# Hospital delivery robot

**Who needs it and why**
- Public hospitals, buying by tender. Porters lose hours carrying medicines and specimens.
- A robot that drives itself along corridors and into lifts, with three locking drawers.

**Volume and price**
- 200 a year.
- Tender price at most €18,000; tooling paid back within 600 robots.

**Load and access**
- 17 kg in all; at least 15 litres a drawer, between 450 and 1,250 mm above the floor.
- Only one drawer opens at a time, with or without power. Authorised staff can open them without power.
- A locked drawer withstands a 300 N pull.
- Staff set the destination at the robot, standing.

**Driving**
- 1 m/s; 5° ramps; 10 mm lift sills.
- Stops from full speed within 1 m on dry floors, ramps included.
- Stops before touching people, low obstacles or stair edges ahead.
- No single fault may disable the emergency stop.
- 9 hours on a charge.

**Size and stability**
- At most 620 × 620 × 1,450 mm and 75 kg empty.
- Turns on the spot within a 750 mm circle.
- Empty, it stands a level push at its top edge of 15% of its weight.

**Surroundings**
- Indoors, IP20, wiped daily with disinfectant.
- Half a litre spilt in the drawer space stays off the electrics, ramps included.
- Calls lifts over the hospital's wireless network.
- Fits the existing dock: two level sprung contacts, centred 89 and 113 mm above the floor, 42 V, 4 A, 20 N each.

**Upkeep**
- A hospital technician changes the battery with hand tools in 10 minutes.
- One person can wheel a dead robot away.

**Our means**
- Own assembly, electronics and test. Suppliers for machining, casting, sheet metal, extrusion, welding, plastics moulding and forming, printing, rubber and springs.

# The design

I size the drive for the heaviest robot allowed: 75 kg plus 17 kg. On 5° those 92 kg pull back with 92 × 9.81 × sin 5° = 79 N. Rolling resistance adds about 14 N, and pulling away at 0.5 m/s² another 46 N. The other loads are the sill, the push at the top and a 300 N tug on a locked drawer.

**Turning in a lift**

The turning circle settles where the wheels go. With the drive wheels in the middle of a 548 mm square with round corners, the farthest corner is 321 mm from the turning centre, so the circle is 642 mm. Drive wheels at the back, where the rear castors now stand, would save two castors but sweep 958 mm. So I take two drive wheels in the middle and a castor in each corner.

Two drive wheels and four castors on a stiff base would lose drive on a sill. Each drive wheel therefore hangs on a swing arm with 10 mm of travel each way, pressed down by a coil spring. The spring gives 56 N, which its lever of 159 to 114 mm makes 78 N at the tyre; the motor's weight brings that to about 133 N. Stiffer springs would grip better but take load off the castors, which keep the tall body upright.

The pivot is 60 mm above the floor and 114 mm ahead of the axle, so driving forward adds 60/114, about half its force, to the tyre load. Braking takes as much off. If the drive wheels carried all 92 kg, each would press 450 N, 78 mm outside its arm's middle. The two bushes, 43 mm apart, would then see about 820 N each, or 12 MPa.

At an 84 mm wheel radius, 139 N asks 5.8 N m a wheel. A geared motor would need room inboard, where the battery lies, so I buy hub motors rated at 6.5 N m, 18 peak. Each has a spring-applied 4 N m brake; together they hold 95 N against the ramp's 79. A pull ring at the back opens both brakes by cable and locks with a twist, so a dead robot can be pushed with both hands.

**Low weight, high drawers**

The base is a 4 mm steel plate only 44 mm above the floor. The castors are taller than that, so they hang from raised, flanged steel seats. The dock's 42 V suits a lithium pack with ten cells in series, 36 V and 23 Ah, and this lies low, between the drive wheels and behind them. Eight posts carry an aluminium deck, eight risers the cabinet floor with its electronics, and four bar uprights the drawers and roof.

The drawers open to the back. At the front, whoever unloads would stand in the robot's path and before its sensors. The price is that the screen faces the other way. A lidar looks out through a slit round the front corners, three depth cameras sit in a recess above it, and sonars in the bumper band are there for glass. The upper camera looks down at the floor ahead. Safety edges behind the band are a last guard at creeping speed.

**Drawers that stay shut without power**

Each drawer runs on ball slides and is caught by a sprung steel hook, whose pivot lies in line with the pull, so that pulling doesn't lift it. A small servo lifts the hook against at most 18 N at 12 mm. At the tail, 30 mm from the pivot, that is 7 N, and on a 19 mm horn 0.14 N m, against 0.3 rated. Friction at the strike, which seal and plunger press on the hook, comes on top and is to be measured.

Software could allow one drawer at a time, but not with the power off. So a steel bar slides upright beside the drawers, with a finger in a gate in each one. The first drawer out moves the bar to its own height, and the other two then meet a finger that no longer fits. A key in the top lifts all three hooks through a second bar, and the interlock still lets only one drawer out fully. The top is held by hooked pillars and two screws reached from inside the locked hold, so nobody gets at the latches from above.

The bins are formed without hole or seam, for wiping. Below them a tray closes the hold, its rim sealed to the walls with a bead of hybrid sealant, which bonds to both.

**What 200 a year allows**

Injection moulds for the big covers would have to be paid back over 600 robots, and the price won't bear that. I form them from 2.5 mm PC-ABS sheet and rout the openings. This asks for open shapes that leave their tool, and for lugs bonded inside in place of moulded bosses. Moulds go only to smaller pieces, the screen housing, sensor bezel and pull cups, and to the soft band, whose two halves share one mould. Most metal parts are laser-cut and bent, or sawn and turned from stock bar. One side liner fits both sides, and one rib fits four places.

Motors, castors, slides, battery, computer, sensors, servos and switches are bought.

**Cables, assembly and service**

Motor leads leave through the hollow axles with a slack loop. Grommets in both decks lead cables up from the base. No wire rides on a drawer, and the top's leads part at one coupler. Two aerials sit under the plastic top, which doesn't screen them as metal would.

Assembly goes upward: base plate, castors, arms, motors from below, band, decks, cabinet, drawers, latches, roof, covers, top. The battery goes in last, from behind, its underside 4 mm above the band. Changing it takes four cover screws, two strap screws and its plugs. A motor comes out downward once its leads, its brake cable and four clamp screws are off.

The stop button opens two channels. Either makes the driver brake at once; contactor and brakes drop a second later. Reset works only if every relay has dropped.

**Check against the brief**

- Size: met as drawn, 548 × 548 × 1,273 mm over the pip on the screen housing, within 620 × 620 × 1,450. Turning circle: met as drawn, 642 of 750 mm. The push at the top asks for a larger base, which uses up most of the room left in both.
- Mass: met on paper. I rate it at 68 of 75 kg, the sum of its pieces; to be weighed.
- Push at the top: missed. With the castors swung inward, 164 mm from the middle, and the screen housing's top edge 1,270 mm up, it tips forward or back at 164/1,270 = 12.9% at best. Sideways the castors come in to 132 mm, which gives only about 10% before it leans on a sprung drive wheel. Two castors lift earlier still, at about 8% forward or back, since the sprung wheels carry two fifths of the empty weight. The castors can't swivel any farther out, and a larger base alone won't do. Even before any lean, 15% asks for pivots 0.15 × 1,270 + 22 = 213 mm from the middle both ways. A castor needs 76 mm from its pivot to the band's outside, so the 750 mm circle allows (375 − 76)/√2 = 211 mm. So before release the base must grow almost to that circle, and the top must come down over wider, shallower drawers; how far, with the lean on the sprung wheels, has to be worked out. It costs a new base plate, band, cabinet and covers, and mass, drawer volume and screen height are then to be checked again. The model doesn't have these changes yet: it still has the 548 mm base with the top and drawers as described here.
- Drawers: met, about 18 litres each for 15 asked, fronts from 496 to 1,124 mm up, within 450 to 1,250. The slides carry 25 kg. They open 297 mm, so about 100 mm of each bin stays under the rear cover.
- Opening without power: met by the key. One drawer at a time: not yet. The bar lets only one out fully, but when all three hooks are lifted, the other two drawers still come out by up to 30 mm. The gates' funnels must be shortened until no hand gets into a second bin.
- 300 N pull: met on paper in the metal parts, to be tested in the glued drawer front. The worst metal section is the upper cross rail behind the latches: 269 N × 100 mm over 213 mm³ is 126 MPa, about half of yield. It bends about 5 mm, so a drawer gapes but stays hooked.
- Destination set standing: met, screen 1,119 to 1,255 mm up.
- Speed and ramps: torque met on paper, 5.8 of 6.5 N m; grip on ramps to be tested, and the motors' speed under load, 114 rpm for 1 m/s. Sills: to be tested, forward and with a short run-up. From standing, the loaded front castors ask about 250 N to climb 10 mm, a doubtful grip of 0.63 at the drive wheels. If the run-up fails too, the castors must be larger.
- Stopping: to be tested. Braking is held to 130 N. At 85 kg, down 5°, that leaves 57 N and takes 0.75 m plus reaction time, or nearly 0.9 m after the stop button, since the brakes' 95 N takes over after a second. On a wet ramp grip falls to about 88 N, so ramps are driven at 0.5 m/s. Backward it only creeps, at 0.1 m/s.
- Stopping before contact: to be tested.
- Single faults: missed on ramps. With one brake dead, the other gives 48 N against the loaded robot's 73 on 5°, and it rolls off once the contactor drops. If the driver fails to brake, the brakes come a second late. So the robot needs stronger or further brakes, with grip to match, and they must drop at once when it doesn't slow.
- Nine hours: to be tested; 828 Wh at 80 W leaves an eighth in reserve in a new pack. How long that outlasts ageing is to be worked out.
- Spill: to be tested, also at the slots for the hooks, the key's bar and the interlock higher up the walls. The tray holds 0.7 litre on a 5° ramp, against the half litre spilt. What runs down the walls would pass the gap at its rim, 0.5 mm wide and 5.7 mm in the corners. So a bead of hybrid sealant 3 mm high closes it all round: 2 mm wide at its foot, it spans the 0.5 mm and lies on 1.5 mm of the rim. In the corners it is as much wider as the gap.
- IP20: vents are 6 mm wide at most; the open underside is to be tested. Disinfectants on PC-ABS, ABS, the TPU band, the acrylic panes and the sealant: to be tested.
- Dock: contacts match in height; docking to be tested. Lift calls, battery change and pushing by hand: to be tested.
- Price, and tooling paid back over 600 robots: not costed; both must be before release. Formed covers, shared parts and stock bar serve it.

design.py (build123d, millimetres) builds the pieces and their assembly, and ends with product, the parts list, where each made piece names the folder of its shop programs. Its other words: bodies: what moves as one, the first standing still; joins: how the copies of a body hold; joints: a tree, each at 0 in the pose drawn; stops: copies that meet at the end of a range; couples: gears, screws, belts and cables; followers: pushed along until they touch; rolls: how it runs on the floor; springs: their two ends; cables: drawn only; order: each copy with the way it comes from, and how far; show: about six seconds of the product at work; along: threaded on before the wire is fixed; bends: pressed aside as the other moves; carries: the load of its use; yearly: how many are made in a year; spec: the ratings, loads, sizes and flows of such a product; drives: what moves each axis; tools: tool points with their payload. Part 1 of 5:

FILE: design.py
"""Hospital delivery robot with three locking drawers. It faces -y, +x is its left, and the drawers open to the back."""

import math
from functools import cache

from build123d import *


UP, DOWN, LEFT, RIGHT, FRONT, BACK = (0, 0, 1), (0, 0, -1), (1, 0, 0), (-1, 0, 0), (0, -1, 0), (0, 1, 0)
SIDES = (1, -1)
ABOVE, BELOW = (Align.CENTER, Align.CENTER, Align.MIN), (Align.CENTER, Align.CENTER, Align.MAX)
CLEAR = {3: 3.4, 4: 4.5, 5: 5.5, 6: 6.6, 8: 9, 10: 11}  # ISO 273 clearance holes
CLINCH_HOLE = {3: 4.2, 4: 5.4}  # seats of self-clinching nuts and standoffs
M4_STANDOFF = 7.1
KNURL = 0.04  # by which the ribbed shanks of nuts, studs and inserts are over size


def pair(x, y):
    return [(s * x, y) for s in SIDES]


def four(x, y, about=(0, 0)):
    return [(about[0] + s * x, about[1] + t * y) for t in (-1, 1) for s in SIDES]


def sin(angle):
    return math.sin(math.radians(angle))


def cos(angle):
    return math.cos(math.radians(angle))


def tan(angle):
    return math.tan(math.radians(angle))


# ---------------------------------------------------------------- sizes: the outside

HEIGHT = 1270
HALF, CROWN_R, CORNER_R = 268, 1500, 135  # the plan: a crowned square with round corners
CORNER_AT = (math.sqrt(2 * (CROWN_R - CORNER_R) ** 2 - (CROWN_R - HALF) ** 2) - CROWN_R + HALF) / 2
CROWN_ANGLE = math.degrees(math.asin(CORNER_AT / (CROWN_R - CORNER_R)))
SKIRT_Z, SLIT_Z, SHELL_Z, SHELL_TOP = 77, 193, 226, 1184
TAPER = 11  # the column draws in by this much a side at its top
WALL, SEAM_Y, SEAM, GLUE = 2.5, 105, 0.6, 0.06
SHELL_Y, PANEL_Z, PANEL_R = -168, 285, 20  # the seam down each front corner, and where it turns along the side
ARCH, ARCH_FLARE = 13, 15  # the seam that arches over the sensor recess
SIDE_VENTS, SIDE_VENT = [(68, 222 + 9 * k) for k in range(4)], (40, 5)
SERVICE_TOP = 385  # the service cover at the back reaches this high
FORM_PLUS = 0.06  # a formed wall runs this much thick on the side away from its tool

BAND_Z, BAND_TOP, BAND_PROUD, BAND_T, BAND_FLANGE, BAND_DRAFT, BAND_EDGE = 40, 76, 6, 6, 26, 2, 5
SONAR_Z, SONAR_D, SONAR_SEAT, SONAR_MOUTH, SONAR_L = 60, 16, 16.5, 24, 15
SONAR_NUT_D, SONAR_NUT_T, SONAR_SQUEEZE = 20, 3, 0.2  # the band's lip is clamped between each sonar's horn and its M16x1 nut
SONAR_ANGLES = [s * a for s in SIDES for a in (4.6, 24, 50, 76)]
REAR_SONAR_ANGLES = [*(a for a in SONAR_ANGLES if abs(a) < 60), 0]  # from the middle of the back
BAND_SCREW_ANGLES, BAND_SCREW_INSET = (-88.5, -60, -2.4, 0, 2.4, 60, 88.5), 19
SLEEVE_D, SLEEVE_FLANGE, SLEEVE_T = 6, 12, 1  # the screws clamp steel sleeves and leave the soft band unloaded
EDGE, EDGE_H, EDGE_INSET, EDGE_END = 10, 5, 0.5, 89.7  # a safety edge runs all round behind the lip
BACKING_W, BACKING_T, BACKING_EAR, BACKING_POST_ANGLES = 11.5, 6, 7, [s * a for s in SIDES for a in (1.9, 85.2, 89)]  # the bar that backs it
BACKING_Z = SKIRT_Z - BACKING_T

CONTACT_W, CONTACT_T, CONTACT_Z, CONTACT_PITCH = 52, 5, 101, 24  # the two dock contacts in the skirt
LINER_T, LINER_DRAFT, PILLAR_R, PILLAR_AT = 2, 3, 28, (85, -118)
LIDAR_Y, LIDAR_W, LIDAR_Z, LIDAR_H, LIDAR_HOOD, LIDAR_HOOD_H = -226, 60, 140, 50, 52, 34

RECESS_Z, RECESS_TOP, RECESS_W, RECESS_TOP_W, RECESS_R, RECESS_FLANGE = 329, 469, 212, 185, 14, 20
KNEE_Y, KNEE_Z, CHIN_Z = -240, 434, 352  # where the recess's three facets meet
BROW_TILT, FACE_TILT, CHEEK_TILT, CHEEK_X = 30, 7, 15, 72
CHIN_Y = KNEE_Y - (KNEE_Z - CHIN_Z) * tan(FACE_TILT)
EYE, CHEEK_EYE, LENS_D, LENS_RING = (84, 12), (62, 12), 12, 20
PANE_T, PANE_LAP, BEZEL_SCREW_X, RECESS_DRAFT = 1.5, 3.5, 73, 1.5

DECK_Z, DECK_TOP, DECK_BEVEL = 1184.4, 1197, 37
STOP_AT, STOP_HOLE, STOP_HEAD, STOP_WAIST, STOP_RISE = (152, 100), 22.3, 30, 25, 23  # 22 mm panel hole to IEC 60947-5-1
KEY_AT, KEY_D, KEY_FLATS, KEY_L, KEY_SQUARE, KEY_TURN = (0, 165), 19, 16, 25, 8, 90  # 19 mm cam lock, behind the screen
KEY_CAM, KEY_HEEL, KEY_HEEL_PLAY = (40, 16, 2), (40, 12), 0.8

HEAD_Z, HEAD_WAIST, HEAD_LOW_W, HEAD_W, HEAD_TOP_W = 1082, 1170, 306, 316, 314
HEAD_R, HEAD_EDGE, HEAD_WALL, HEAD_GAP, HEAD_DRAFT = 20, 9, 3, 0.7, 1
HEAD_Y, HEAD_SPLIT, HEAD_CHEEK_Y, HEAD_RIDGE_Y, HEAD_TAIL_Y = -262, -240, -214, -228, -45
SHOULDER_R = 12  # the white front turns into the screen's notch
SCREEN_W, SCREEN_H, SCREEN_Z = 217, 136, 1187  # 10.1 inch, 16:10
GLASS, GLASS_R, GLASS_T, GLASS_Z = (280, 162), 8, 1.1, 1179
SCREEN_DOTS = [(126, SCREEN_Z + 55), (126, SCREEN_Z - 85)]  # light sensor and microphone
HEAD_SCREWS, HEAD_SCREW_HOLE = four(140, 62, (0, 1176)), 3.8  # wide holes take up the moulded bezel's shrinkage
HEAD_MOUNTS, SPEAKER_LEADS = four(76, 30, (0, 1140)), pair(40, 1220)
PLUG_Z, PLUG_WINDOW, DISPLAY_PORTS = 1168, (64, 28), {"video": (10, 24), "power": (-18, 10)}  # each socket's place and width
SPEAKER_D, SPEAKER_X = 40, 70

# ---------------------------------------------------------------- sizes: the base

PLATE_Z, PLATE_T, PLATE_INSET = 44, 4, 10
PLATE_TOP = PLATE_Z + PLATE_T
WHEEL_D, WHEEL_W, TRACK, RIM_D = 168, 50, 400, 128
AXLE_Z, AXLE_D, AXLE_FLATS, AXLE_L = WHEEL_D / 2, 17, 12, 100
BRAKE_D, BRAKE_L, BRAKE_GROOVE = 90, 21.5, 70
LEVER_X, LEVER_R, LEVER_W, LEVER_T, LEVER_PULL, CABLE_STOP = 161, 62, 12, 3, 20, (6, 12)  # each brake's hand release
LEVER_SWING = round(math.degrees(LEVER_PULL / LEVER_R), 1)
WHEEL_WELL, BRAKE_WINDOW, AXLE_WINDOW = (66, 180), (50, BRAKE_D + 10), (80, 80)  # a motor comes out downward through these
ARM_X, ARM_W, ARM_T, ARM_REACH, ARM_NOSE, TRAVEL = 122, 48, 4, 114, 11, 10
PIVOT_Z = 60  # low and far ahead, so that driving and braking change the tyre's load little
ARM_FLANGE, ARM_KNEE = 18, 42  # the flanges are this deep behind their knee
ARM_SWING = round(math.degrees(math.asin(TRAVEL / ARM_REACH)), 1)
WEB_Z = AXLE_Z + AXLE_FLATS / 2  # the underside of the arm's web
WEB_RISE = WEB_Z - PIVOT_Z
PIN_D, PIN_PLAY, PIN_L, CLIP_GROOVE, CLIP_T = 10, 0.05, 68, 8, 1  # DIN 6799 - 8
BUSH_D, BUSH_PRESS, BUSH_L, BUSH_FLANGE, BUSH_T = 12, 0.06, 7, 18, 1
SUPPORT_W = ARM_W + 2 * (BUSH_T + 0.2 + ARM_T)
SUPPORT_FOOT, SUPPORT_SCREWS = (18, 62), four(10, 11, (0, 40))
CLAMP_W, CLAMP_L, CLAMP_H, CLAMP_SLOT, CLAMP_GAP, CLAMP_SCREWS = 30, 70, 25, AXLE_D + 0.1, 0.5, four(8, 17)
CLAMP_Y, CLAMP_HEEL, AXLE_CAP_T = -10, 6, 15  # clamp and cap reach forward to where the arm has its flanges
# Each spring presses 56 N, and its tyre 133 N; the castors keep three fifths of the empty weight
SPRING_Y, SPRING_D, SPRING_WIRE, SPRING_L, SPRING_FREE, SPRING_COILS = 45, 30, 2.8, 70, 88, 10
SPRING_REACH, SPRING_Z = ARM_REACH + SPRING_Y, WEB_Z + ARM_T
BUFFER_D, BUFFER_T, SPRING_BOLT = 22, 8, 10
BUFFER_SWEEP = (SPRING_REACH + BUFFER_D / 2) * tan(ARM_SWING)
DROOP_Z = round(PIVOT_Z - BUFFER_SWEEP + WEB_RISE / cos(ARM_SWING), 1)
BUMP_Z = round(PIVOT_Z + BUFFER_SWEEP + (WEB_RISE + ARM_T) / cos(ARM_SWING), 1)
COLLAR_AF, COLLAR_H = 19, DROOP_Z - BUFFER_T - PLATE_TOP
CAP_D, CAP_T, CAP_SPIGOT, CAP_THREAD, CAP_PINS, CAP_PIN = 34, 4, 23, 18, pair(14, 0), 3
CAP_L = SPRING_Z + SPRING_L - BUMP_Z - BUFFER_T

CASTORS = four(154, 186)  # as far into the corners as they can swivel
CASTOR_D, CASTOR_RIM, CASTOR_W, CASTOR_TYRE, CASTOR_H, CASTOR_TRAIL = 60, 48, 54, 18.5, 79, 22
CASTOR_PLATE, CASTOR_PLATE_T, CASTOR_RACE, CASTOR_PIN, CASTOR_HOLES, CASTOR_WELL, CASTOR_MOUTH = 42, 2, 7, 8, four(16, 16), 124, 84
SEAT_T, SEAT_W, SEAT_FLANGE, SEAT_SPAN, SEAT_L, SEAT_SKEW, SEAT_SCREWS = 4, 46, 20, 118, 178, 25, four(79, 12)

POST_D, POST_THREAD = 20, 22
POSTS = pair(76, -118) + pair(236, -92) + pair(216, 112) + pair(80, 172)
BASE_DECK_Z, BASE_DECK_T, RIM_INSET = 188, 3, 4.5
BASE_DECK_TOP = BASE_DECK_Z + BASE_DECK_T
SHEET = 1.5  # trays, liners and light brackets
BATTERY, BATTERY_Y, BATTERY_Z = (130, 240, 105), 85, 80  # it slides out backward, over the band
BATTERY_PORTS, BATTERY_PORT_Z = {"plus": 38, "minus": 22, "data": -35}, 160  # on its back
TRAY_T, TRAY_H, TRAY_LEG_W, TRAY_FOOT, TRAY_EAR, TRAY_SCREWS, TRAY_WINDOW = 2, 52, 90, 20, 24, four(28, 135), (110, 220)
STRAP_W, STRAP_T, STRAP_Z, STRAP_SCREWS, PAD, PAD_T, PAD_SQUEEZED = 24, 3, 38, pair(80, 0), (100, 20), 3, 2
DRIVER, DRIVER_Y, DRIVER_SCREWS, DRIVER_PORT_Y = (120, 90, 31), -158, four(54, 30), 28
DRIVER_PORTS = {"left": 38, "minus": 25, "plus": 12, "stop": 0, "computer": -12, "battery": -25, "right": -38}
DROP_SENSORS, DROP_EARS = four(54, 222), [(0, -13), (0, 13)]
BLOCK_Y, BLOCK_D, BLOCK_LEG_X, CONTACT_SCREW_X = -234, 22, 36, 14
LIDAR_HOLES, CRADLE_T, CRADLE_W, CRADLE_SCREWS = four(20, 14), 2, 44, four(50, 12)
LINER_SCREWS = pair(170, -135)
DUCTS, DUCT_D, DUCT_BORE = pair(130, -40) + pair(125, 226), 40, 32  # cable ways from the base to the cabinet
AIR_SLOTS, AIR_SLOT = [(x, 140) for x in range(-48, 49, 16)], (60, 8)

# Lugs are bonded with gap-filling methacrylate in a jig that carries the frame's pins and screws
LUG_LEG, LUG_T, LUG_W, LUG_HOLE_AT = 30, 3, 16, 19  # angle 30 x 30 x 3
PANEL_PIN, PIN_LUG_W, PIN_SLOT = 5, 24, (12, 5.4)  # the side covers drop over studs, and can shift along their slots
WING, NEAR_MIDDLE, SHOULDER = 85.5, 3.4, 65  # where round the plan the lugs are bonded
SKIRT_LUG_ANGLES = [-WING, -NEAR_MIDDLE, NEAR_MIDDLE, WING]
COLLAR_LUG_ANGLES = [s * a for s in SIDES for a in (4.6, 72)]
FRONT_LUG_ANGLES, BACK_LUG_ANGLES = [SHOULDER, -SHOULDER], [180 - SHOULDER, 180 + SHOULDER]
SIDE_SKIRT_LUGS, SIDE_SKIRT_PINS, SIDE_PANEL_LUGS = 1.5, 2.4, 2.7  # to each side of the flank's middle
REAR_LUG_ANGLES = [180 - NEAR_MIDDLE, 180 + NEAR_MIDDLE]
REAR_WING_ANGLES = [180 - WING, 180 + WING]
RIBS = {400: NEAR_MIDDLE, 810: SIDE_PANEL_LUGS}  # heights of the ribs behind the side panels, and where their lugs sit
LOW_RIB, DRIVER_HOLE = min(RIBS), 10
RIB_FLANGE, RIB_SCREW_DROP = 25, 15

# ---------------------------------------------------------------- sizes: the cabinet

FLOOR_T, ROOF_Z, ROOF_T, ROOF_INSET, ROOF_NOTCH_Y = 4, 1150, 3, 15.5, -207
FLOOR_TOP, ROOF_TOP = SHELL_Z + FLOOR_T, ROOF_Z + ROOF_T
DRAWER_PITCH, DRAWER_TRAVEL = 210, 300
OVERTRAVEL = 2.5  # a latched drawer can be pushed in this much further, so that its hook drops freely
DRAWER_ZS = [600 + k * DRAWER_PITCH for k in range(3)]
CARRIER_W, CARRIER_END, CARRIER_FRONT, CARRIER_Z, CARRIER_H = 350, -150, 206, -85, 95
CARRIER_END_H, CARRIER_LIP_H, GUSSET_H, GUSSET_RISE, GUSSET_FLANGE = 61, 12, 160, (70, 170), 28
SLIDE_L, SLIDE_H, SLIDE_MID_H, SLIDE_IN_H, SLIDE_GAP, SLIDE_T, SLIDE_BALL = 350, 35, 28, 21, 12.7, 1, 3.2  # side-mounted ball slide
SLIDE_Y, SLIDE_Z, SLIDE_FIXED_HOLES, SLIDE_MOVING_HOLES = 205, -50, (37, 165, 325), (35, 175, 315)
BAR_W, BAR_T, RAIL_SINK, UPRIGHT_T, UPRIGHT_THREAD, SIDE_T = 25, 8, 11.4, 12, 16, 1
RAIL_X = CARRIER_W / 2 + SLIDE_GAP
UPRIGHT_X = RAIL_X + BAR_T + SIDE_T + UPRIGHT_T / 2
FRAME_FRONT, FRAME_BACK, HOLD_Z, HOLD_TOP = -175, 199, 465, 1148
UPRIGHT_YS = (FRAME_FRONT + BAR_W / 2, FRAME_BACK - BAR_W / 2)
UPRIGHTS = [(s * UPRIGHT_X, y) for y in UPRIGHT_YS for s in SIDES]
FRAME_W = 2 * UPRIGHT_X + UPRIGHT_T
CROSS_ZS = (480, 1060)
PANEL_SCREWS = [(s * UPRIGHT_X, z) for z in CROSS_ZS for s in SIDES]
FACE_T, MOUTH, MOUTH_R = 2, (378, 182), 6
SEAL_IN, SEAL_W, SEAL_FOOT, SEAL_LIP, SEAL_H = (MOUTH[0] + 1, MOUTH[1] + 1), 7, 1.2, 0.8, 5.3
DRIP_H, DRIP_WALL, DRIP_R, LEDGE = 20, 1.8, 12, 18
BEAD_W, BEAD_H = 1.5, 3  # the sealant on the drip tray's rim
FRONT_W, FRONT_H, FRONT_R, FRONT_T, FRONT_INSET, FRONT_EDGE, FORM_DRAFT = 400, 207, 14, 1.5, 4, 8, 3
FRONT_SCREWS, PULL, PULL_Z = four(162, 62), (130, 28), 52
CUP_RISE, CUP_DEPTH, CUP_WALL, CUP_FLANGE = 16, 32, 2, 7  # fingers hook up into it
HATCH = (FRONT_W + 5, 2 * DRAWER_PITCH + FRONT_H + 5)
BIN_W, BIN_L, BIN_H, BIN_WALL, BIN_R, BIN_FOOT_R, BIN_Y = 344, 336, 172, 2, 32, 14, 34
STRIKE_Z, STRIKE_W, STRIKE_TIP, STRIKE_WINDOW, STRIKE_SET, STRIKE_SCREWS = -20, 40, -171, 13, 3, pair(12, 0)
STRIKE_BAR, STRIKE_BAR_L, STRIKE_BAR_THREAD = 12, CARRIER_W - 2 * SHEET - 0.1, 13
STRIKE_BAR_Y, STRIKE_BAR_Z = CARRIER_END + SHEET + STRIKE_BAR / 2, STRIKE_Z - (SHEET + STRIKE_BAR) / 2

# One drawer at a time, by servo or by key: a bar outside the left liner has a finger in a gate in each carrier. Each drawer's funnel
# brings the bar to a height of its own and its slot holds it there, so that the other two fingers stand in the way of their drawers
INTERLOCK_X, INTERLOCK_T, INTERLOCK_W, INTERLOCK_GUIDE_Y, INTERLOCK_LIFTS = RAIL_X + BAR_T + SIDE_T + 0.1, 3, 26, 152, (12, 7, 2)
FINGER_X, FINGER_Y, FINGER_TIP, FINGER_ROOT, FINGER_TAPER = 170, 168, 6, 20, (177, 186)
GATE_Z, GATE_PLAY, GATE_RAMP, GATE_FREE = -18, 1.5, 25, 10  # a drawer comes out by its ejector's stroke before it meets the bar
INTERLOCK_TRAVEL, FINGER_ZS = max(INTERLOCK_LIFTS) + 1, [z + GATE_Z - lift for z, lift in zip(DRAWER_ZS, INTERLOCK_LIFTS)]
GUIDE_L, GUIDE_FLANGE, GUIDE_SLOT = 3.2, 10, SLEEVE_D + 0.4  # flanged sleeves on which 3 mm sheet slides

HOOK_T, HOOK_BORE, HOOK_PLAY, HOOK_LIFT, HOOK_CATCH, HOOK_BACK, HOOK_TAIL, HOOK_DROP = 3, 8, 0.06, 16, 32, 11, -13, 64
HOOK_BITE, HOOK_LAND, HOOK_NOSE = 3, 1.5, 13  # its ramp rises 27.5 degrees
HOOK_PLANE, LATCH_T, LATCH_BAR_T = 15.6, 2, 12  # the hook lies in the plane of the servo's horn
LATCH_Y = FRAME_FRONT - FACE_T - BAR_T - BAR_W / 2
LATCH_BAR_X = -HOOK_PLANE - LATCH_T - LATCH_BAR_T / 2
LATCH_WEB, LATCH_TAB, LATCH_SCREW_Z = (-40, 19, -78), 26, -60
SPACER_D, SPACER_L, SPACER_NECK = 12, HOOK_PLANE - HOOK_T / 2 - 0.1, HOOK_T + 0.3
PEG_Y, HOOK_SPRING_D, HOOK_SPRING_WIRE, HOOK_SPRING_L, HOOK_SPRING_FREE, HOOK_SPRING_COILS = 12, 7.4, 0.8, 21, 29, 9
SERVO_AT, SERVO, SERVO_AXIS, SERVO_EAR_T, SERVO_SWING = (-24, -34), (40.4, 20, 36.7), 10.1, 2.5, 70  # standard 40 x 20 servo
SERVO_HOLES = four(24.75, 5, (-SERVO_AXIS, 0))
HORN_REACH, HORN_TIP, HORN_T = 19, 2.1, 2
HORN_REST = -math.degrees(math.acos((HOOK_TAIL - SERVO_AT[0] - HORN_TIP) / (HORN_REACH - HORN_TIP)))
SHUT_SENSOR_X, SHUT_SENSOR_GAP, EJECTOR_X, EJECTOR_STROKE = -70, 3, 50, 12
HOOK_STOP_Z = HOOK_BACK / cos(HOOK_LIFT) + (FRAME_FRONT - LATCH_Y) * tan(HOOK_LIFT)  # its back meets the top of its slot
# The key's cam draws the release bar back, and its three pins lift the hooks by their tails
RELEASE_X, RELEASE_T, RELEASE_PLAY, RELEASE_TRAVEL, RELEASE_PIN_L, RELEASE_PIN_Z = 26, 3, 0.3, 15, 30, -57
RELEASE_PIN_Y = LATCH_Y + HOOK_TAIL - CLINCH_HOLE[3] / 2 - 1
RELEASE_FINGER, RELEASE_ARM_Z, RELEASE_TAB = (498, 510), 1115, 20
GUARD_SPAN, GUARD_H, GUARD_W, GUARD_FOOT, GUARD_SCREWS = 37, ROOF_Z - RELEASE_ARM_Z + RELEASE_PLAY, 76, 15, four(29, 120)
RELEASE_TAB_Y = KEY_AT[1] + KEY_CAM[1] / 2 - RELEASE_TRAVEL
RELEASE_SPRING_D, RELEASE_SPRING_WIRE, RELEASE_SPRING_L, RELEASE_SPRING_FREE, RELEASE_SPRING_COILS, RELEASE_TANG = 10, 0.8, 35, 44, 10, (14, 7)  # 5 N at rest
RELEASE_SPRING_Y, RELEASE_SPRING_Z = FRAME_FRONT - FACE_T - RELEASE_SPRING_L, 1132

CAMERA, CAMERA_GAP, CAMERA_HOLES, COLOUR_CAMERA_HOLES = (90, 25, 25), 3.5, pair(22.5, 0), pair(12, 0)
USB_SOCKET, USB_WINDOW = (8.4, 2.6, 6.2), (15, 10)  # USB-C; its plug's body is 12.35 x 6.5 at most
CAMERA_BACK = WALL + CAMERA_GAP + CAMERA[2]
MAST_W, MAST_FOOT, MAST_SCREWS = 170, -190, pair(60, -201)
COMPUTER, COMPUTER_Y, COMPUTER_SCREWS = (140, 120, 50), 20, four(77, 45)
COMPUTER_FRONT_PORTS, COMPUTER_INLET, COMPUTER_LINK = [(x, 28) for x in range(-60, 61, 12)] + pair(60, 12) + pair(48, 12), (50, 25), (-50, 25)
FUSE_AT, BUS_FUSE_AT, FUSE_SCREWS, CONTACTOR_AT, CONTACTOR_SCREWS = (135, 184), (-14, -162), pair(30, 0), (10, -115), pair(32, 0)
FAN, FAN_T, FAN_BORE, FAN_Y, FAN_H, FAN_HOLES, FAN_FOOT_SCREWS = 80, 25, 76, 228, 60, four(35.75, 35.75), pair(30, -16)  # 80 mm fan
VENTS, VENT = [(x, FLOOR_TOP + FAN_H) for x in range(-36, 37, 12)], (70, 6)
FITTINGS = {"Charging socket": 177.9, "Power button": 179.3, "Reset button": 180.7, "Release body": 182.1}  # in a row under the drawers
FITTING_Z, PANEL_D, PULL_BODY_L, PULL_STEM, PULL_RING = 430, 16, 56, 6, 30
# The top shows no screw: its front pillars slide forward into keyholes in the roof, and its rear ones are screwed from inside the locked hold
PILLAR_D, PILLAR_THREAD, HEAD_PILLARS, DECK_PILLARS, KEYHOLE = 14, 12, pair(176, -130), pair(150, 150), 10
MIDDLE_PILLAR = (0, 30)  # for whoever leans on the deck
STOP_DEPTH, STOP_STROKE, BUTTON_PAD_D, BUTTON_PAD_T = 38, 4, 26, 6
HEAD_FOOT_T, HEAD_FOOT_W, HEAD_FOOT_SCREWS = 2, 40, pair(125, -138)
ROOF_DUCT, DISPLAY_DUCT, ROOF_DUCT_D, ROOF_DUCT_BORE = (130, -190), (102, -190), 20, 15
COUPLER, COUPLER_AT, COUPLER_SCREWS = (60, 24, 24), (116, -120), pair(38, 0)  # all leads of the top part here
AERIALS = pair(60, 20)
CLIP_ZS, LEAD_HOLE, LEAD_BORE = (560, 780, 1000), 18, 13

PCB_T, PCB_POST = 1.6, 8
POWER_BOARD, POWER_BOARD_AT = (90, 130), (160, 75)
SAFETY_BOARD, SAFETY_BOARD_AT, SAFETY_POST = (120, 180), (-148, 75), (55, 16)  # a fifth post stands by the brakes' plugs
LOCK_BOARD, LOCK_BOARD_AT = (60, 80), (-135, 790)
# where the plugs stand on each board
POWER_PLUGS = {"battery": (-22, -52), "dock": (-3, -52), "socket": (18, -52), "switch": (35, -33), "computer": (-28, 55), "locks": (-14, 55), "safety": (6, 55), "fan": (27, 55), "display": (38, 24)}
SAFETY_PLUGS = {"supply": (33, 82), "computer": (9, 82), "reset": (-18, 82), "release": (-38, 82), "stop": (-41, -83), "contactor": (-22, -83), "front edge": (-3, -83), "rear edge": (12, -83),
                "driver": (35, -83), "bus": (53, 40), "left brake": (53, 4), "right brake": (53, -8)}
LOCK_PLUGS = {"supply": (-9, -32), "computer": (9, -32), **{f"servo {k + 1}": (21, 18 * k - 18) for k in range(3)}, **{f"sensor {k + 1}": (-21, 18 * k - 18) for k in range(3)}}


def board_holes(size, about=(0, 0)):
    fifth = [(about[0] + SAFETY_POST[0], about[1] + SAFETY_POST[1])] if size == SAFETY_BOARD else []
    return four(size[0] / 2 - 5, size[1] / 2 - 5, about) + fifth


# ---------------------------------------------------------------- the plan, and places round it


def taper(z):
    return TAPER * ((z - SKIRT_Z) / (SHELL_TOP - SKIRT_Z)) ** 2


def arc_of(angle):
    """Centre and radius of the plan's arc whose normal points that way: 0 is the front, 90 the left."""
    side = 90 * round(angle / 90)
    if abs(angle - side) <= CROWN_ANGLE:
        return ((HALF - CROWN_R) * sin(side), (CROWN_R - HALF) * cos(side)), CROWN_R
    return (math.copysign(CORNER_AT, sin(angle)), -math.copysign(CORNER_AT, cos(angle))), CORNER_R


def rim(angle, inset=0):
    (x, y), radius = arc_of(angle)
    return x + (radius - inset) * sin(angle), y - (radius - inset) * cos(angle)


def on_rim(angle, inset, z):
    """A place whose y points inward from the plan."""
    return Pos(*rim(angle, inset), z) * Rot(0, 0, angle)


def lug_inset(z, angle=0):
    return taper(z + LUG_LEG) + WALL + GLUE + (LUG_W / 2) ** 2 / (2 * arc_of(angle)[1])


def lug_holes(angles, z):
    return [rim(a, lug_inset(z, a) + LUG_HOLE_AT) for a in angles]


def flank(apart, sides=(90, 270)):
    """Angles to each side of the middles of the flanks."""
    return [side + s * apart for side in sides for s in (-1, 1)]


def on_skin(angle, z):
    """A place on the outside of the white wall, its z pointing out."""
    return on_rim(angle, taper(z) - FORM_PLUS, z) * Rot(90, 0, 0)


def spot(x, y, z, way=UP):
    return Plane((x, y, z), z_dir=way).location


def spots(points, z, way=UP):
    return [spot(x, y, z, way) for x, y in points]


def spots_xz(points, y, way):
    return [spot(x, y, z, way) for x, z in points]


def each(frames, places):
    return [frame * place for frame in frames for place in places]


def facet(y, z, tilt, along):
    """A plane on one facet of the sensor recess, facing out; tilt is upward."""
    return Plane((0, y + along * sin(tilt), z + along * cos(tilt)), x_dir=LEFT, z_dir=(0, -cos(tilt), sin(tilt)))


RECESS_LINE = [(CHIN_Y, FLOOR_TOP), (CHIN_Y, CHIN_Z), (KNEE_Y, KNEE_Z), (KNEE_Y - 50 * tan(BROW_TILT), KNEE_Z + 50)]
BROW = facet(KNEE_Y, KNEE_Z, -BROW_TILT, 19)
EYES = [BROW.location, facet(KNEE_Y, KNEE_Z, FACE_TILT, -14).location, facet(CHIN_Y, CHIN_Z, 0, -10).location]
BEZEL_SCREWS = each([BROW.location], spots(pair(BEZEL_SCREW_X, 0), 0))
LENS = facet(KNEE_Y, KNEE_Z, FACE_TILT, -55).location
CHEEKS = [facet(KNEE_Y, KNEE_Z, FACE_TILT, -41).location * Rot(0, 0, 90 - 90 * s) * Pos(CHEEK_X, 0) * Rot(0, -CHEEK_TILT, 0) * Pos(12, 0) for s in SIDES]
DECK_SEAT = DECK_TOP + FORM_PLUS
HEAD_SEAT = DECK_TOP + 0.3
HEAD_SLOPE = math.degrees(math.atan2(HEIGHT - HEAD_SEAT, HEAD_TAIL_Y - HEAD_RIDGE_Y))
SPEAKERS = [Pos(s * SPEAKER_X, HEAD_RIDGE_Y, HEIGHT) * Rot(-HEAD_SLOPE, 0, 0) * Pos(0, 80, 0) for s in SIDES]
SEATS = [Pos(x, y, PLATE_TOP) * Rot(0, 0, -math.copysign(SEAT_SKEW, x * y)) for x, y in CASTORS]
SUPPORTS = [Pos(s * ARM_X, -ARM_REACH, PLATE_TOP) for s in SIDES]
BACKING_POSTS = [rim(a, BAND_SCREW_INSET) for a in BACKING_POST_ANGLES]
BACKING_PINS = lug_holes([s * (90 - SIDE_SKIRT_PINS) for s in SIDES], SKIRT_Z)


def sonar_seats(angles):
    return [on_rim(a, 0, SONAR_Z) * Rot(90, 0, 0) for a in angles]


def flat(places):
    return [(p.position.X, p.position.Y) for p in places]


def shifted(line, by):
    """The open polyline that runs beside line, by to its left."""
    ways = [(Vector(b) - Vector(a)).normalized() for a, b in zip(line, line[1:])]
    lefts = [Vector(-w.Y, w.X) for w in (ways[0], *ways, ways[-1])]
    points = [Vector(p) + (a + b) * (by / (1 + a.dot(b))) for p, a, b in zip(line, lefts, lefts[1:])]
    return [(p.X, p.Y) for p in points]


def folded(line, t, radius=None):
    """The section of a sheet t thick that is bent along line, its middle; radius is the inside radius."""
    sides = shifted(line, t / 2), shifted(line, -t / 2)
    with BuildSketch() as section:
        Polygon(*sides[1], *sides[0][::-1], align=None)
        for k in range(1, len(line) - 1):
            turn = (Vector(line[k]) - Vector(line[k - 1])).cross(Vector(line[k + 1]) - Vector(line[k])).Z
            for side, more in zip(sides[:: 1 if turn > 0 else -1], (0, t)):
                fillet(section.vertices().sort_by_distance(side[k])[0], (radius or t) + more)
    return section.sketch


def hat(span, length, high, t):
    """The section of a top hat that stands on its feet: span and high inside."""
    x, z = span / 2 + t / 2, high + t / 2
    return folded([(-length / 2, t / 2), (-x, t / 2), (-x, z), (x, z), (x, t / 2), (length / 2, t / 2)], t)


def trough(width, high, t):
    """The section of a channel that lies on its web: width and high outside."""
    x = width / 2 - t / 2
    return folded([(-x, high), (-x, t / 2), (x, t / 2), (x, high)], t)


def holes(points, d):
    """Round holes in the open sketch."""
    with Locations(*points):
        Circle(d / 2, mode=Mode.SUBTRACT)


def plan(inset):
    with BuildSketch() as outline:
        with BuildLine():
            for side in range(0, 360, 90):
                ThreePointArc(*(rim(side + a, inset) for a in (-CROWN_ANGLE, 0, CROWN_ANGLE)))
                ThreePointArc(*(rim(side + a, inset) for a in (CROWN_ANGLE, 45, 90 - CROWN_ANGLE)))
        make_face()
    return outline.sketch


def round_the_plan(section, start, end):
    """A section (inset, height) run round the plan between two angles."""
    turns = [side + s * CROWN_ANGLE for side in range(-90, 361, 90) for s in (-1, 1)]
    angles = [start, *(a for a in turns if start < a < end), end]
    with BuildPart() as ring:
        for a, b in zip(angles, angles[1:]):
            with BuildSketch(Plane(on_rim(a, 0, 0) * Plane.YZ.location)):
                add(section)
            revolve(axis=Axis((*arc_of((a + b) / 2)[0], 0), UP), revolution_arc=b - a)
    return ring.part


def slab(x0, x1, y0, y1, z0, z1):
    return Solid.make_box(x1 - x0, y1 - y0, z1 - z0, Plane((x0, y0, z0)))


# ---------------------------------------------------------------- pieces: the skin


@cache
def column(inset):
    """The white body as one solid, drawn in by inset."""
    with BuildPart() as body:
        for z in (SKIRT_Z - 30, (SKIRT_Z + SHELL_TOP) / 2, SHELL_TOP + 30):
            with BuildSketch(Plane.XY.offset(z)):
                add(plan(inset + taper(z)))
        loft()
    return body.part


def skin(*box):
    """The part of the white wall that lies in a box."""
    with BuildPart() as wall:
        add(column(0))
        add(slab(*box), mode=Mode.INTERSECT)
        add(column(WALL), mode=Mode.SUBTRACT)
    return wall.part


def end_skin(z0, z1):
    return skin(-2 * HALF, 2 * HALF, -2 * HALF, -SEAM_Y - SEAM / 2, z0, z1)


def head_outline(inset=0):
    low, top = HEAD_Z + inset, HEIGHT - inset
    side = [(HEAD_LOW_W / 2 - inset, low), (HEAD_W / 2 - inset, HEAD_WAIST), (HEAD_TOP_W / 2 - inset, top)]
    with BuildSketch() as outline:
        Polygon(*side, *[(-x, z) for x, z in side[::-1]], align=None)
        fillet(outline.vertices().group_by(Axis.Y)[1], 300 - inset)
        for end in (0, -1):
            fillet(outline.vertices().group_by(Axis.Y)[end], HEAD_R - inset)
    return outline.sketch


def recess_outline(inset=0):
    line = shifted([(0, RECESS_Z), (RECESS_W / 2, RECESS_Z), (RECESS_TOP_W / 2, RECESS_TOP), (0, RECESS_TOP)], inset)[1:3]
    with BuildSketch() as outline:
        Polygon(*line, *[(-x, z) for x, z in line[::-1]], align=None)
        fillet(outline.vertices(), RECESS_R - inset)
    return outline.sketch


def screen_notch():
    side = [(HEAD_LOW_W / 2 + HEAD_GAP, HEAD_Z - HEAD_GAP), (HEAD_W / 2 + HEAD_GAP, HEAD_WAIST), (HEAD_W / 2 + HEAD_GAP, SHELL_TOP), (HEAD_W / 2 + 2 * SHOULDER_R, SHELL_TOP), (HEAD_W / 2 + 2 * SHOULDER_R, HEIGHT)]
    with BuildSketch() as notch:
        Polygon(*side, *[(-x, z) for x, z in side[::-1]], align=None)
        fillet(notch.vertices().group_by(Axis.Y)[0], HEAD_R + HEAD_GAP)
        fillet([notch.vertices().sort_by_distance(p)[0] for p in pair(*side[2])], SHOULDER_R)
    return notch.sketch


def collar_outline(inset):
    """Seen from the front: what lies under the seam that arches over the recess."""
    top = shifted([(RECESS_W / 2, RECESS_Z), (RECESS_TOP_W / 2, RECESS_TOP), (0, RECESS_TOP)], -ARCH)[1]
    side = shifted([(HALF + 10, RECESS_Z), (RECESS_W / 2 + ARCH, RECESS_Z), top, (0, top[1])], inset)[:3]
    with BuildSketch() as outline:
        Polygon((HALF + 10, SLIT_Z), *side, *[(-x, z) for x, z in side[::-1]], (-HALF - 10, SLIT_Z), align=None)
        for corner, radius in ((side[1], ARCH_FLARE + inset), (side[2], RECESS_R + ARCH - inset)):
            fillet([outline.vertices().sort_by_distance(p)[0] for p in pair(*corner)], radius)
    return outline.sketch


def panel_outline(inset):
    """Seen from the side: what lies behind the corner seam and over the side skirt."""
    with BuildSketch() as outline:
        with Locations((SHELL_Y + inset, PANEL_Z + inset)):
            RectangleRounded(2 * HALF, HEIGHT, PANEL_R - inset, align=Align.MIN)
    return outline.sketch


def make_front_shell():
    with BuildPart() as shell:
        add(skin(-2 * HALF, 2 * HALF, -2 * HALF, SHELL_Y - SEAM / 2, PANEL_Z, SHELL_TOP))
        with BuildSketch(Plane.XZ):
            add(screen_notch())
            add(collar_outline(-SEAM / 2))
        extrude(amount=2 * HALF, mode=Mode.SUBTRACT)
    return shell.part


def make_front_collar():
    with BuildPart() as collar:
        add(end_skin(SHELL_Z, RECESS_TOP + 2 * ARCH))
        with BuildSketch(Plane.XZ):
            add(collar_outline(SEAM / 2))
            add(recess_outline(), mode=Mode.SUBTRACT)
        extrude(amount=2 * HALF, mode=Mode.INTERSECT)
        with BuildSketch(Plane.YZ):
            add(panel_outline(-SEAM / 2))
        extrude(amount=2 * HALF, both=True, mode=Mode.SUBTRACT)
    return collar.part


def mirrored(left):
    with BuildPart() as right:
        add(left)
        mirror(about=Plane.YZ, mode=Mode.REPLACE)
    return right.part


def make_left_panel():
    with BuildPart() as panel:
        add(skin(0, 2 * HALF, SHELL_Y - PANEL_R, SEAM_Y - SEAM / 2, SHELL_Z, SHELL_TOP))
        with BuildSketch(Plane.YZ):
            add(panel_outline(SEAM / 2))
        extrude(amount=2 * HALF, mode=Mode.INTERSECT)
    return panel.part


def make_right_panel():
    return mirrored(make_left_panel())


def side_vents():
    with BuildSketch() as vents, Locations(*SIDE_VENTS):
        SlotOverall(*SIDE_VENT)
    return vents.sketch


def make_left_skirt():
    with BuildPart() as skirt:
        add(skin(0, 2 * HALF, SEAM / 2 - SEAM_Y, SEAM_Y - SEAM / 2, SKIRT_Z, PANEL_Z - SEAM / 2))
        with BuildSketch(Plane.YZ):
            add(side_vents())
        extrude(amount=2 * HALF, mode=Mode.SUBTRACT)
    return skirt.part


def make_right_skirt():
    return mirrored(make_left_skirt())


def rear_openings():
    with BuildSketch() as openings:
        with Locations((0, DRAWER_ZS[1])):
            RectangleRounded(*HATCH, FRONT_R)
        with Locations(*[(rim(a, WALL / 2)[0], FITTING_Z) for a in FITTINGS.values()]):
            Circle(PANEL_D / 2 + 0.25)
    return openings.sketch


def make_rear_surround():
    with BuildPart() as surround:
        add(end_skin(SERVICE_TOP + SEAM, SHELL_TOP))
        with BuildSketch(Plane.XZ):
            add(rear_openings())
        extrude(amount=2 * HALF, mode=Mode.SUBTRACT)
    return surround.part


def contact_slots():
    with BuildSketch() as slots:
        with Locations((0, CONTACT_Z)), GridLocations(0, CONTACT_PITCH, 1, 2):
            SlotOverall(CONTACT_W + 6, CONTACT_T + 1)
    return slots.sketch


def make_front_skirt():
    with BuildPart() as skirt:
        add(end_skin(SKIRT_Z, SLIT_Z))
        with BuildSketch(Plane.XZ):
            add(contact_slots())
        extrude(amount=2 * HALF, mode=Mode.SUBTRACT)
    return skirt.part


def rear_vents():
    with BuildSketch() as vents, Locations(*VENTS):
        SlotOverall(*VENT, rotation=90)
    return vents.sketch


SERVICE_SCREWS = [on_skin(-s * NEAR_MIDDLE, z + LUG_HOLE_AT) for z in (SKIRT_Z, FLOOR_TOP) for s in SIDES]


def make_service_cover():
    """Four screws from outside open the way to the battery, its plug, the main fuse and the boards' fuses."""
    with BuildPart() as cover:
        add(end_skin(SKIRT_Z, SERVICE_TOP))
        with BuildSketch(Plane.XZ):
            add(rear_vents())
        extrude(amount=2 * HALF, mode=Mode.SUBTRACT)
        with Locations(*SERVICE_SCREWS):
            Hole(CLEAR[5] / 2, WALL + 1)
    return cover.part


DECK_LINE = [(TAPER - 2, DECK_Z - 40), (TAPER + 2.2, DECK_Z + 2), (DECK_BEVEL, DECK_TOP - WALL / 2), (DECK_BEVEL + 20, DECK_TOP - WALL / 2)]


def deck_openings():
    with BuildSketch() as openings:
        with Locations((0, HEAD_CHEEK_Y + 4)):
            RectangleRounded(HEAD_W + 2 * HEAD_GAP, 80, 6.5, align=(Align.CENTER, Align.MAX))
        with Locations(STOP_AT):
            Circle(STOP_HOLE / 2)
        with BuildSketch(mode=Mode.PRIVATE) as lock:  # its flats keep the cam lock from turning
            Circle(KEY_D / 2 + 0.3)
            Rectangle(KEY_FLATS + 0.3, 2 * KEY_D, mode=Mode.INTERSECT)
            fillet(lock.vertices(), 3.2)
        with Locations(KEY_AT):
            add(lock.sketch)
    return openings.sketch


def make_top_deck():
    with BuildPart() as deck:
        add(round_the_plan(folded(DECK_LINE, WALL, 3), -CROWN_ANGLE, 360 - CROWN_ANGLE))
        with BuildSketch(Plane.XY.offset(DECK_TOP)):
            add(plan(DECK_LINE[-1][0]))
        extrude(amount=-WALL)
        split(bisect_by=Plane.XY.offset(DECK_Z))
        with BuildSketch(Plane.XY.offset(HEIGHT)):
            add(deck_openings())
        extrude(amount=HEAD_Z - HEIGHT, mode=Mode.SUBTRACT)
        with Locations(*spots(HEAD_FOOT_SCREWS, DECK_TOP)):
            Hole(CLEAR[4] / 2, WALL)
    return deck.part


def liner_step(inset, z0, z1):
    """The room behind the slit's back wall and its two pillars, from z0 to z1."""
    with BuildPart() as step:
        for z in (z0, z1):
            lean = inset + (z - SLIT_Z) * tan(LINER_DRAFT)
            wall, (x, y), r = lean - SEAM_Y - LINER_T - 2, PILLAR_AT, PILLAR_R - lean
            with BuildSketch(Plane.XY.offset(z)) as section:
                with Locations((0, wall)):
                    Rectangle(2 * HALF + 60 - 2 * lean, 30 - 2 * lean, align=(Align.CENTER, Align.MIN))
                with Locations(*pair(x, y)):
                    Circle(r)
                    Rectangle(2 * r, wall - y + 5, align=(Align.CENTER, Align.MIN))
                fillet(section.vertices().filter_by(lambda v: abs(v.Y - wall) < 0.01 and abs(v.X) < HALF), 4 + lean)
        loft(ruled=True)
    return step.part


def liner_outline():
    with BuildSketch() as outline:
        add(plan(WALL + 0.8))
        with Locations((0, LIDAR_Y)):
            Circle(LIDAR_HOOD / 2 + 1, mode=Mode.SUBTRACT)
        holes(lug_holes(SKIRT_LUG_ANGLES, BASE_DECK_Z) + [(x, y + LIDAR_Y) for x, y in CRADLE_SCREWS], 9)  # screw heads lie flush here
    return outline.sketch


def make_slit_liner():
    with BuildPart() as liner:
        add(slab(-HALF, HALF, -HALF, -SEAM_Y, BASE_DECK_TOP, SLIT_Z))
        add(liner_step(0, SLIT_Z - 1, SHELL_Z - 0.5))
        add(liner_step(LINER_T, BASE_DECK_TOP - 1, SHELL_Z), mode=Mode.SUBTRACT)
        add(slab(-2 * HALF, 2 * HALF, LINER_T - SEAM_Y, 0, 0, HEIGHT), mode=Mode.SUBTRACT)
        with BuildSketch():
            add(liner_outline())
        extrude(amount=SHELL_Z, mode=Mode.INTERSECT)
        with Locations(*spots(LINER_SCREWS, SLIT_Z)):
            Hole(CLEAR[4] / 2, LINER_T)
    return liner.part


def band_section():
    """A lip that gives way onto the safety edge, on a flange under the base plate."""
    lean = (BAND_TOP - BAND_Z) * tan(BAND_DRAFT)
    with BuildSketch() as section:
        Polygon((lean - BAND_PROUD, BAND_Z), (BAND_FLANGE, BAND_Z), (BAND_FLANGE - 0.2, PLATE_Z), (BAND_T - BAND_PROUD + lean, PLATE_Z), (BAND_T - BAND_PROUD, BAND_TOP), (-BAND_PROUD, BAND_TOP), align=None)
        fillet(section.vertices().sort_by_distance((-BAND_PROUD, BAND_Z))[0], BAND_EDGE + 2)
        fillet(section.vertices().sort_by_distance((BAND_T - BAND_PROUD, PLATE_Z))[0], 2)
    return section.sketch


@cache
def band_blank():
    """Either half, as it leaves the mould."""
    with BuildPart() as band:
        add(round_the_plan(band_section(), -89.98, 89.98))
        with Locations(*spots([rim(a, BAND_SCREW_INSET) for a in BAND_SCREW_ANGLES], PLATE_Z)):
            Hole(SLEEVE_D / 2 + 0.1, PLATE_T + 1)
        for points, r in ((CASTORS, CASTOR_WELL / 2 + 1), (POSTS[2:4], 9), (flat(AT["Seat screw"]), 7.5)):  # room for castors and screw heads
            with Locations(*[(x, y, BAND_Z) for x, y in points if y < 0]):
                Cone(r + 0.2, r, PLATE_Z - BAND_Z, align=ABOVE, mode=Mode.SUBTRACT)
    return band.part


SONAR_FACE = BAND_PROUD - (BAND_TOP - SONAR_Z) * tan(BAND_DRAFT)


def drilled_band(angles):
    with BuildPart() as band:
        add(band_blank())
        with Locations(*each(sonar_seats(angles), [Pos(0, 0, SONAR_FACE)])):
            Cylinder(SONAR_SEAT / 2, BAND_T + 3, align=BELOW, mode=Mode.SUBTRACT)
            with Locations((0, 0, (SONAR_SEAT - SONAR_MOUTH) / 2)):
                Cone(SONAR_SEAT / 2, SONAR_SEAT / 2 + 6, 6, align=ABOVE, mode=Mode.SUBTRACT)
    return band.part


def make_front_band():
    return drilled_band(SONAR_ANGLES)


def make_rear_band():
    return drilled_band(REAR_SONAR_ANGLES)


def recess_room(depth):
    """What lies in front of the recess's walls, facets and cheeks, as they stand depth behind the faces that show."""
    line = shifted(RECESS_LINE, -depth)
    with BuildPart() as room:
        with BuildSketch(Plane.XZ.offset(HALF)):
            add(recess_outline(WALL + 0.3 - depth))
        extrude(amount=-50, taper=RECESS_DRAFT)
        with BuildSketch(Plane.YZ):
            Polygon(*line, (-2 * HALF, line[-1][1]), (-2 * HALF, line[0][1]), align=None)
        extrude(amount=HALF, both=True, mode=Mode.INTERSECT)
        for cheek in CHEEKS:
            split(bisect_by=Plane(cheek).offset(-depth))
    return room.part


def bezel_blank():
    with BuildPart() as flange:  # bonded behind the front collar
        with BuildSketch(Plane.XZ.offset(HALF)):
            add(recess_outline(-RECESS_FLANGE))
        extrude(amount=-20)
        add(column(WALL + GLUE), mode=Mode.INTERSECT)
        add(column(2 * WALL + GLUE), mode=Mode.SUBTRACT)
    with BuildPart() as bezel:
        add(recess_room(WALL))
        add(column(0.3), mode=Mode.INTERSECT)
        add(flange.part)
        add(recess_room(0), mode=Mode.SUBTRACT)
        with Locations(LENS):
            Cone(LENS_RING / 2 + 1, LENS_RING / 2, 1.5, align=ABOVE)
        for places, size, turn in ((EYES, EYE, 0), (CHEEKS, CHEEK_EYE, 90)):
            with BuildSketch(*[Plane.XZ.shift_origin((p.position.X, 0, p.position.Z)).offset(-p.position.Y) for p in places]):
                SlotOverall(*size, rotation=turn)
            extrude(amount=12, both=True, mode=Mode.SUBTRACT)
        with Locations(spot(*LENS.position, FRONT)):
            Cylinder(LENS_D / 2, 12, mode=Mode.SUBTRACT)
    return bezel.part


def make_sensor_bezel():
    with BuildPart() as bezel:
        add(bezel_blank())
        with Locations(*BEZEL_SCREWS):
            Hole(CLEAR[3] / 2, WALL + 1)
    return bezel.part

def pane(length, width):
    with BuildPart() as window:
        with BuildSketch():
            SlotOverall(length + 2 * PANE_LAP, width + 2 * PANE_LAP)
        extrude(amount=PANE_T)
    return window.part


def make_camera_pane():
    return pane(*EYE)


def make_cheek_pane():
    return pane(*CHEEK_EYE)


def make_lens_pane():
    with BuildPart() as window:
        Cylinder(LENS_D / 2 + PANE_LAP, PANE_T, align=ABOVE)
    return window.part


def bezel_form(inset):
    """The screen's frame as one solid, drawn in by inset."""
    with BuildPart() as form:
        with BuildSketch(Plane.XZ.offset(-HEAD_SPLIT)):
            add(head_outline(inset))
        extrude(amount=HEAD_SPLIT - HEAD_Y - inset, taper=HEAD_DRAFT)
        fillet(form.edges().group_by(Axis.Y)[0], HEAD_EDGE - inset)
    return form.part


def insert_boss(d, length, cored):
    """A boss for a threaded insert, under the open places."""
    draft, r = tan(0.6 * HEAD_DRAFT), (d + 1) / 2
    Cone(r + 1.6 + length * draft, r + 1.6, length, align=BELOW)
    Cone(r - cored * draft, r, cored, align=BELOW, mode=Mode.SUBTRACT)
    Hole(r, 2 * d)


def make_screen_bezel():
    reach = HEAD_SPLIT - HEAD_FOOT_T - HEAD_Y - HEAD_WALL
    with BuildPart() as bezel:
        add(bezel_form(0))
        add(bezel_form(HEAD_WALL), mode=Mode.SUBTRACT)
        with BuildSketch(Plane.XZ.offset(-HEAD_Y)):
            with Locations((0, SCREEN_Z)):
                RectangleRounded(SCREEN_W + 0.8, SCREEN_H + 0.8, 0.8)
            with Locations(*SCREEN_DOTS):
                Circle(2)
        extrude(amount=-HEAD_WALL - 1, mode=Mode.SUBTRACT)
        with BuildSketch(Plane.XZ.offset(-HEAD_Y)), Locations((0, GLASS_Z)):
            RectangleRounded(GLASS[0] + 0.6, GLASS[1] + 0.6, GLASS_R + 0.3)
        extrude(amount=-GLASS_T - GLUE, mode=Mode.SUBTRACT)
        with Locations(*spots_xz(HEAD_SCREWS, HEAD_SPLIT - HEAD_FOOT_T, BACK)):
            insert_boss(3, reach + 1, reach + 0.5)
    return bezel.part


def hood_form(inset, front=HEAD_SPLIT):
    """The frame's outline, carried back and down to the deck."""
    with BuildPart() as form:
        with BuildSketch(Plane.XZ.offset(-HEAD_RIDGE_Y)) as section:
            add(head_outline(inset))
        extrude(amount=HEAD_RIDGE_Y - front)
        extrude(section.sketch, amount=HEAD_TAIL_Y - HEAD_RIDGE_Y + 30, dir=(0, cos(HEAD_SLOPE), -sin(HEAD_SLOPE)))
    return form.part


def under_hood(lift=0):
    """What lies below the hood's rim; its cheeks reach down into the deck's notch."""
    with BuildPart() as room:
        with BuildSketch(Plane.YZ):
            Polygon((-2 * HALF, 0), (HALF, 0), (HALF, HEAD_SEAT + lift), (HEAD_CHEEK_Y, HEAD_SEAT + lift), (HEAD_CHEEK_Y - 1, DECK_Z), (-2 * HALF, DECK_Z), align=None)
        extrude(amount=HALF, both=True)
    return room.part


def make_screen_hood():
    with BuildPart() as hood:
        add(hood_form(0))
        add(hood_form(HEAD_WALL), mode=Mode.SUBTRACT)
        add(under_hood(1), mode=Mode.SUBTRACT)
        extrude(hood.faces().filter_by(lambda f: abs(f.center().Z - HEAD_SEAT - 1) < 0.01), amount=1)  # a land, in place of a feather edge
        with BuildPart():
            with Locations(*spots(HEAD_FOOT_SCREWS, DECK_SEAT, DOWN)):
                insert_boss(4, 45, (HEAD_TAIL_Y - HEAD_FOOT_SCREWS[0][1]) * tan(HEAD_SLOPE) - HEAD_WALL - 0.5)
            add(hood_form(1), mode=Mode.INTERSECT)
        with BuildSketch(Plane.XY.offset(HEIGHT)), Locations(*flat(SPEAKERS)), GridLocations(0, 6, 1, 4):
            SlotOverall(24, 3)  # grilles
        extrude(amount=DECK_TOP - HEIGHT, mode=Mode.SUBTRACT)
        with Locations((HEAD_W / 2 - 18, HEAD_SPLIT + 6, HEIGHT - 1)):
            Cone(2.5, 2, 4, align=ABOVE)  # the pip on the top left corner
    return hood.part


# ---------------------------------------------------------------- pieces: the base


def air_slots():
    with Locations(*AIR_SLOTS):
        SlotOverall(*AIR_SLOT, rotation=90, mode=Mode.SUBTRACT)


def make_base_plate():
    with BuildPart() as plate:
        with BuildSketch():
            add(plan(PLATE_INSET))
            holes(CASTORS, CASTOR_WELL)
            for x, y in CASTORS:  # the wells open through the rim
                outward = math.degrees(math.atan2(y - math.copysign(CORNER_AT, y), x - math.copysign(CORNER_AT, x)))
                with Locations((x, y)):
                    Rectangle(CASTOR_WELL, CASTOR_MOUTH, rotation=outward, align=(Align.MIN, Align.CENTER), mode=Mode.SUBTRACT)
            with Locations((0, BATTERY_Y)):  # air comes in under the battery
                RectangleRounded(*TRAY_WINDOW, 10, mode=Mode.SUBTRACT)
            for x, y, size, r in ((ARM_X + 16, CLAMP_Y, AXLE_WINDOW, 6), (TRACK / 2 - 31, 0, BRAKE_WINDOW, 6), (TRACK / 2 + 1, 0, WHEEL_WELL, 20)):
                with Locations(*pair(x, y)):
                    RectangleRounded(*size, r, mode=Mode.SUBTRACT)
            holes(POSTS, CLEAR[8])
            holes(pair(ARM_X, SPRING_Y), CLEAR[SPRING_BOLT])
            holes(DROP_SENSORS, 12)
            holes(pair(BLOCK_LEG_X, BLOCK_Y), CLEAR[4])
            holes(flat(AT["Bumper standoff"]), M4_STANDOFF)
            holes(flat(AT["Seat screw"] + AT["Support screw"]), CLEAR[6])
            holes(flat(AT["Driver screw"] + AT["Tray screw"] + AT["Band screw"]), 4)
            holes(flat(AT["Drop sensor screw"]), 3)
        extrude(amount=PLATE_T)
    return plate.part


def make_castor_seat():
    """A bridge; the flanges along its top keep it from twisting when the castor strikes a sill."""
    with BuildPart() as seat:
        with BuildSketch(Plane.XZ):
            add(hat(SEAT_SPAN, SEAT_L, CASTOR_H - PLATE_TOP, SEAT_T))
        extrude(amount=SEAT_W / 2, both=True)
        with BuildSketch(Plane.YZ), Locations((0, CASTOR_H - PLATE_TOP)):
            add(trough(SEAT_W + 4 * SEAT_T, SEAT_FLANGE, SEAT_T))
        extrude(amount=SEAT_SPAN / 2 - SEAT_T, both=True)
        corners = seat.edges().filter_by(Axis.Z).group_by(Axis.X)
        fillet(corners[0] + corners[-1], 8)
        for points, d in ((SEAT_SCREWS, 6), (CASTOR_HOLES, 4)):
            with Locations(*points):
                Hole(CLEAR[d] / 2)
    return seat.part


def make_left_support():
    high, (near, far), x = PIVOT_Z - PLATE_TOP, SUPPORT_FOOT, (SUPPORT_W - ARM_T) / 2
    low, top, heel, relief = high - ARM_NOSE, high + ARM_NOSE, 2 * ARM_T + 1, near - 5
    with BuildPart() as support:
        with BuildSketch(Plane.XZ.offset(-far)):
            add(folded([(1, ARM_T / 2), (x, ARM_T / 2), (x, heel + 1)], ARM_T))
        extrude(amount=far - near)
        with BuildSketch(Plane.YZ.offset(x)) as cheek:  # its nose reaches forward of its foot, over the castor's well
            Polygon((far, heel), (far, top), (-ARM_NOSE, top), (-ARM_NOSE, low), (relief, low), (relief, heel), align=None)
            fillet(cheek.vertices().filter_by(lambda v: v.X < 0 or v.Y > high), 8)
        extrude(amount=ARM_T / 2, both=True)
        with Locations(spot(0, 0, high, LEFT)):
            Hole(PIN_D / 2)
        with Locations(*SUPPORT_SCREWS):
            Hole(CLEAR[6] / 2)
    return support.part


def make_right_support():
    return mirrored(make_left_support())


def make_swing_arm():
    """A channel, open downward, from the pivot to the axle; its web runs on under the spring."""
    top, end, tail = WEB_RISE + ARM_T, ARM_REACH - AXLE_D / 2 - 3, SPRING_REACH + SPRING_D / 2 + 6
    with BuildPart() as arm:
        with BuildSketch(Plane.XZ.offset(ARM_NOSE)), Locations(Pos(0, top) * Rot(0, 0, 180)):
            add(trough(ARM_W, top + ARM_NOSE + 1, ARM_T))
        extrude(amount=-ARM_NOSE - end)
        with BuildSketch(Plane.YZ) as flange:
            Polygon((-ARM_NOSE, top + 1), (-ARM_NOSE, -ARM_NOSE), (ARM_NOSE / 2, -ARM_NOSE), (ARM_KNEE, top - ARM_FLANGE), (end, top - ARM_FLANGE), (end, top + 1), align=None)
            fillet(flange.vertices().filter_by(lambda v: v.X < end and v.Y < top), 9)
        extrude(amount=ARM_W, both=True, mode=Mode.INTERSECT)
        with BuildSketch(Plane.XY.offset(WEB_RISE)), Locations((0, tail)):
            RectangleRounded(ARM_W - 4 * ARM_T, tail, 6, align=(Align.CENTER, Align.MAX))
        extrude(amount=ARM_T)
        with Locations(spot(0, 0, 0, LEFT)):
            Hole(BUSH_D / 2)
        with BuildSketch():
            with Locations(*[(x, y + ARM_REACH) for x, y in CLAMP_SCREWS]):
                Circle(CLEAR[6] / 2)
            with Locations((0, SPRING_REACH)):
                SlotOverall(SPRING_BOLT + 9, SPRING_BOLT + 2, rotation=90)
        extrude(amount=top, mode=Mode.SUBTRACT)
    return arm.part


def make_axle_clamp():
    """Its screws draw the axle's flat against the arm's web; its heel bears on the web and passes the motor's torque into the channel."""
    with BuildPart() as clamp:
        with Locations((0, CLAMP_Y)):
            Box(CLAMP_W, CLAMP_L, CLAMP_H, align=BELOW)
        with Locations((0, CLAMP_Y + CLAMP_HEEL)):
            Box(CLAMP_W, CLAMP_L, CLAMP_GAP, align=BELOW, mode=Mode.SUBTRACT)
        Box(CLAMP_W, CLAMP_SLOT, AXLE_FLATS, align=BELOW, mode=Mode.SUBTRACT)
        with Locations(*CLAMP_SCREWS):
            Hole(CLEAR[6] / 2)
    return clamp.part


def make_axle_cap():
    """It backs the arm's web and takes the clamp's screws."""
    with BuildPart() as cap:
        with Locations((0, CLAMP_Y)):
            Box(CLAMP_W, CLAMP_L, AXLE_CAP_T, align=ABOVE)
        with Locations(*CLAMP_SCREWS):
            Hole(3)
    return cap.part


CLIP_AT = SUPPORT_W / 2 + 0.1


def make_pivot_pin():
    with BuildPart() as pin:
        Cylinder((PIN_D - PIN_PLAY) / 2, PIN_L)
        chamfer(pin.edges().filter_by(GeomType.CIRCLE), 0.8)
        with Locations(*[(0, 0, s * (CLIP_AT + (CLIP_T + 0.1) / 2)) for s in SIDES]):
            Cylinder(PIN_D, CLIP_T + 0.1, mode=Mode.SUBTRACT)
            Cylinder(CLIP_GROOVE / 2, CLIP_T + 0.1)
    return pin.part


def make_stop_collar():
    with BuildPart() as collar:
        with BuildSketch():
            RegularPolygon(COLLAR_AF / 2, 6, major_radius=False)
            Circle(SPRING_BOLT / 2, mode=Mode.SUBTRACT)
        extrude(amount=COLLAR_H)
    return collar.part
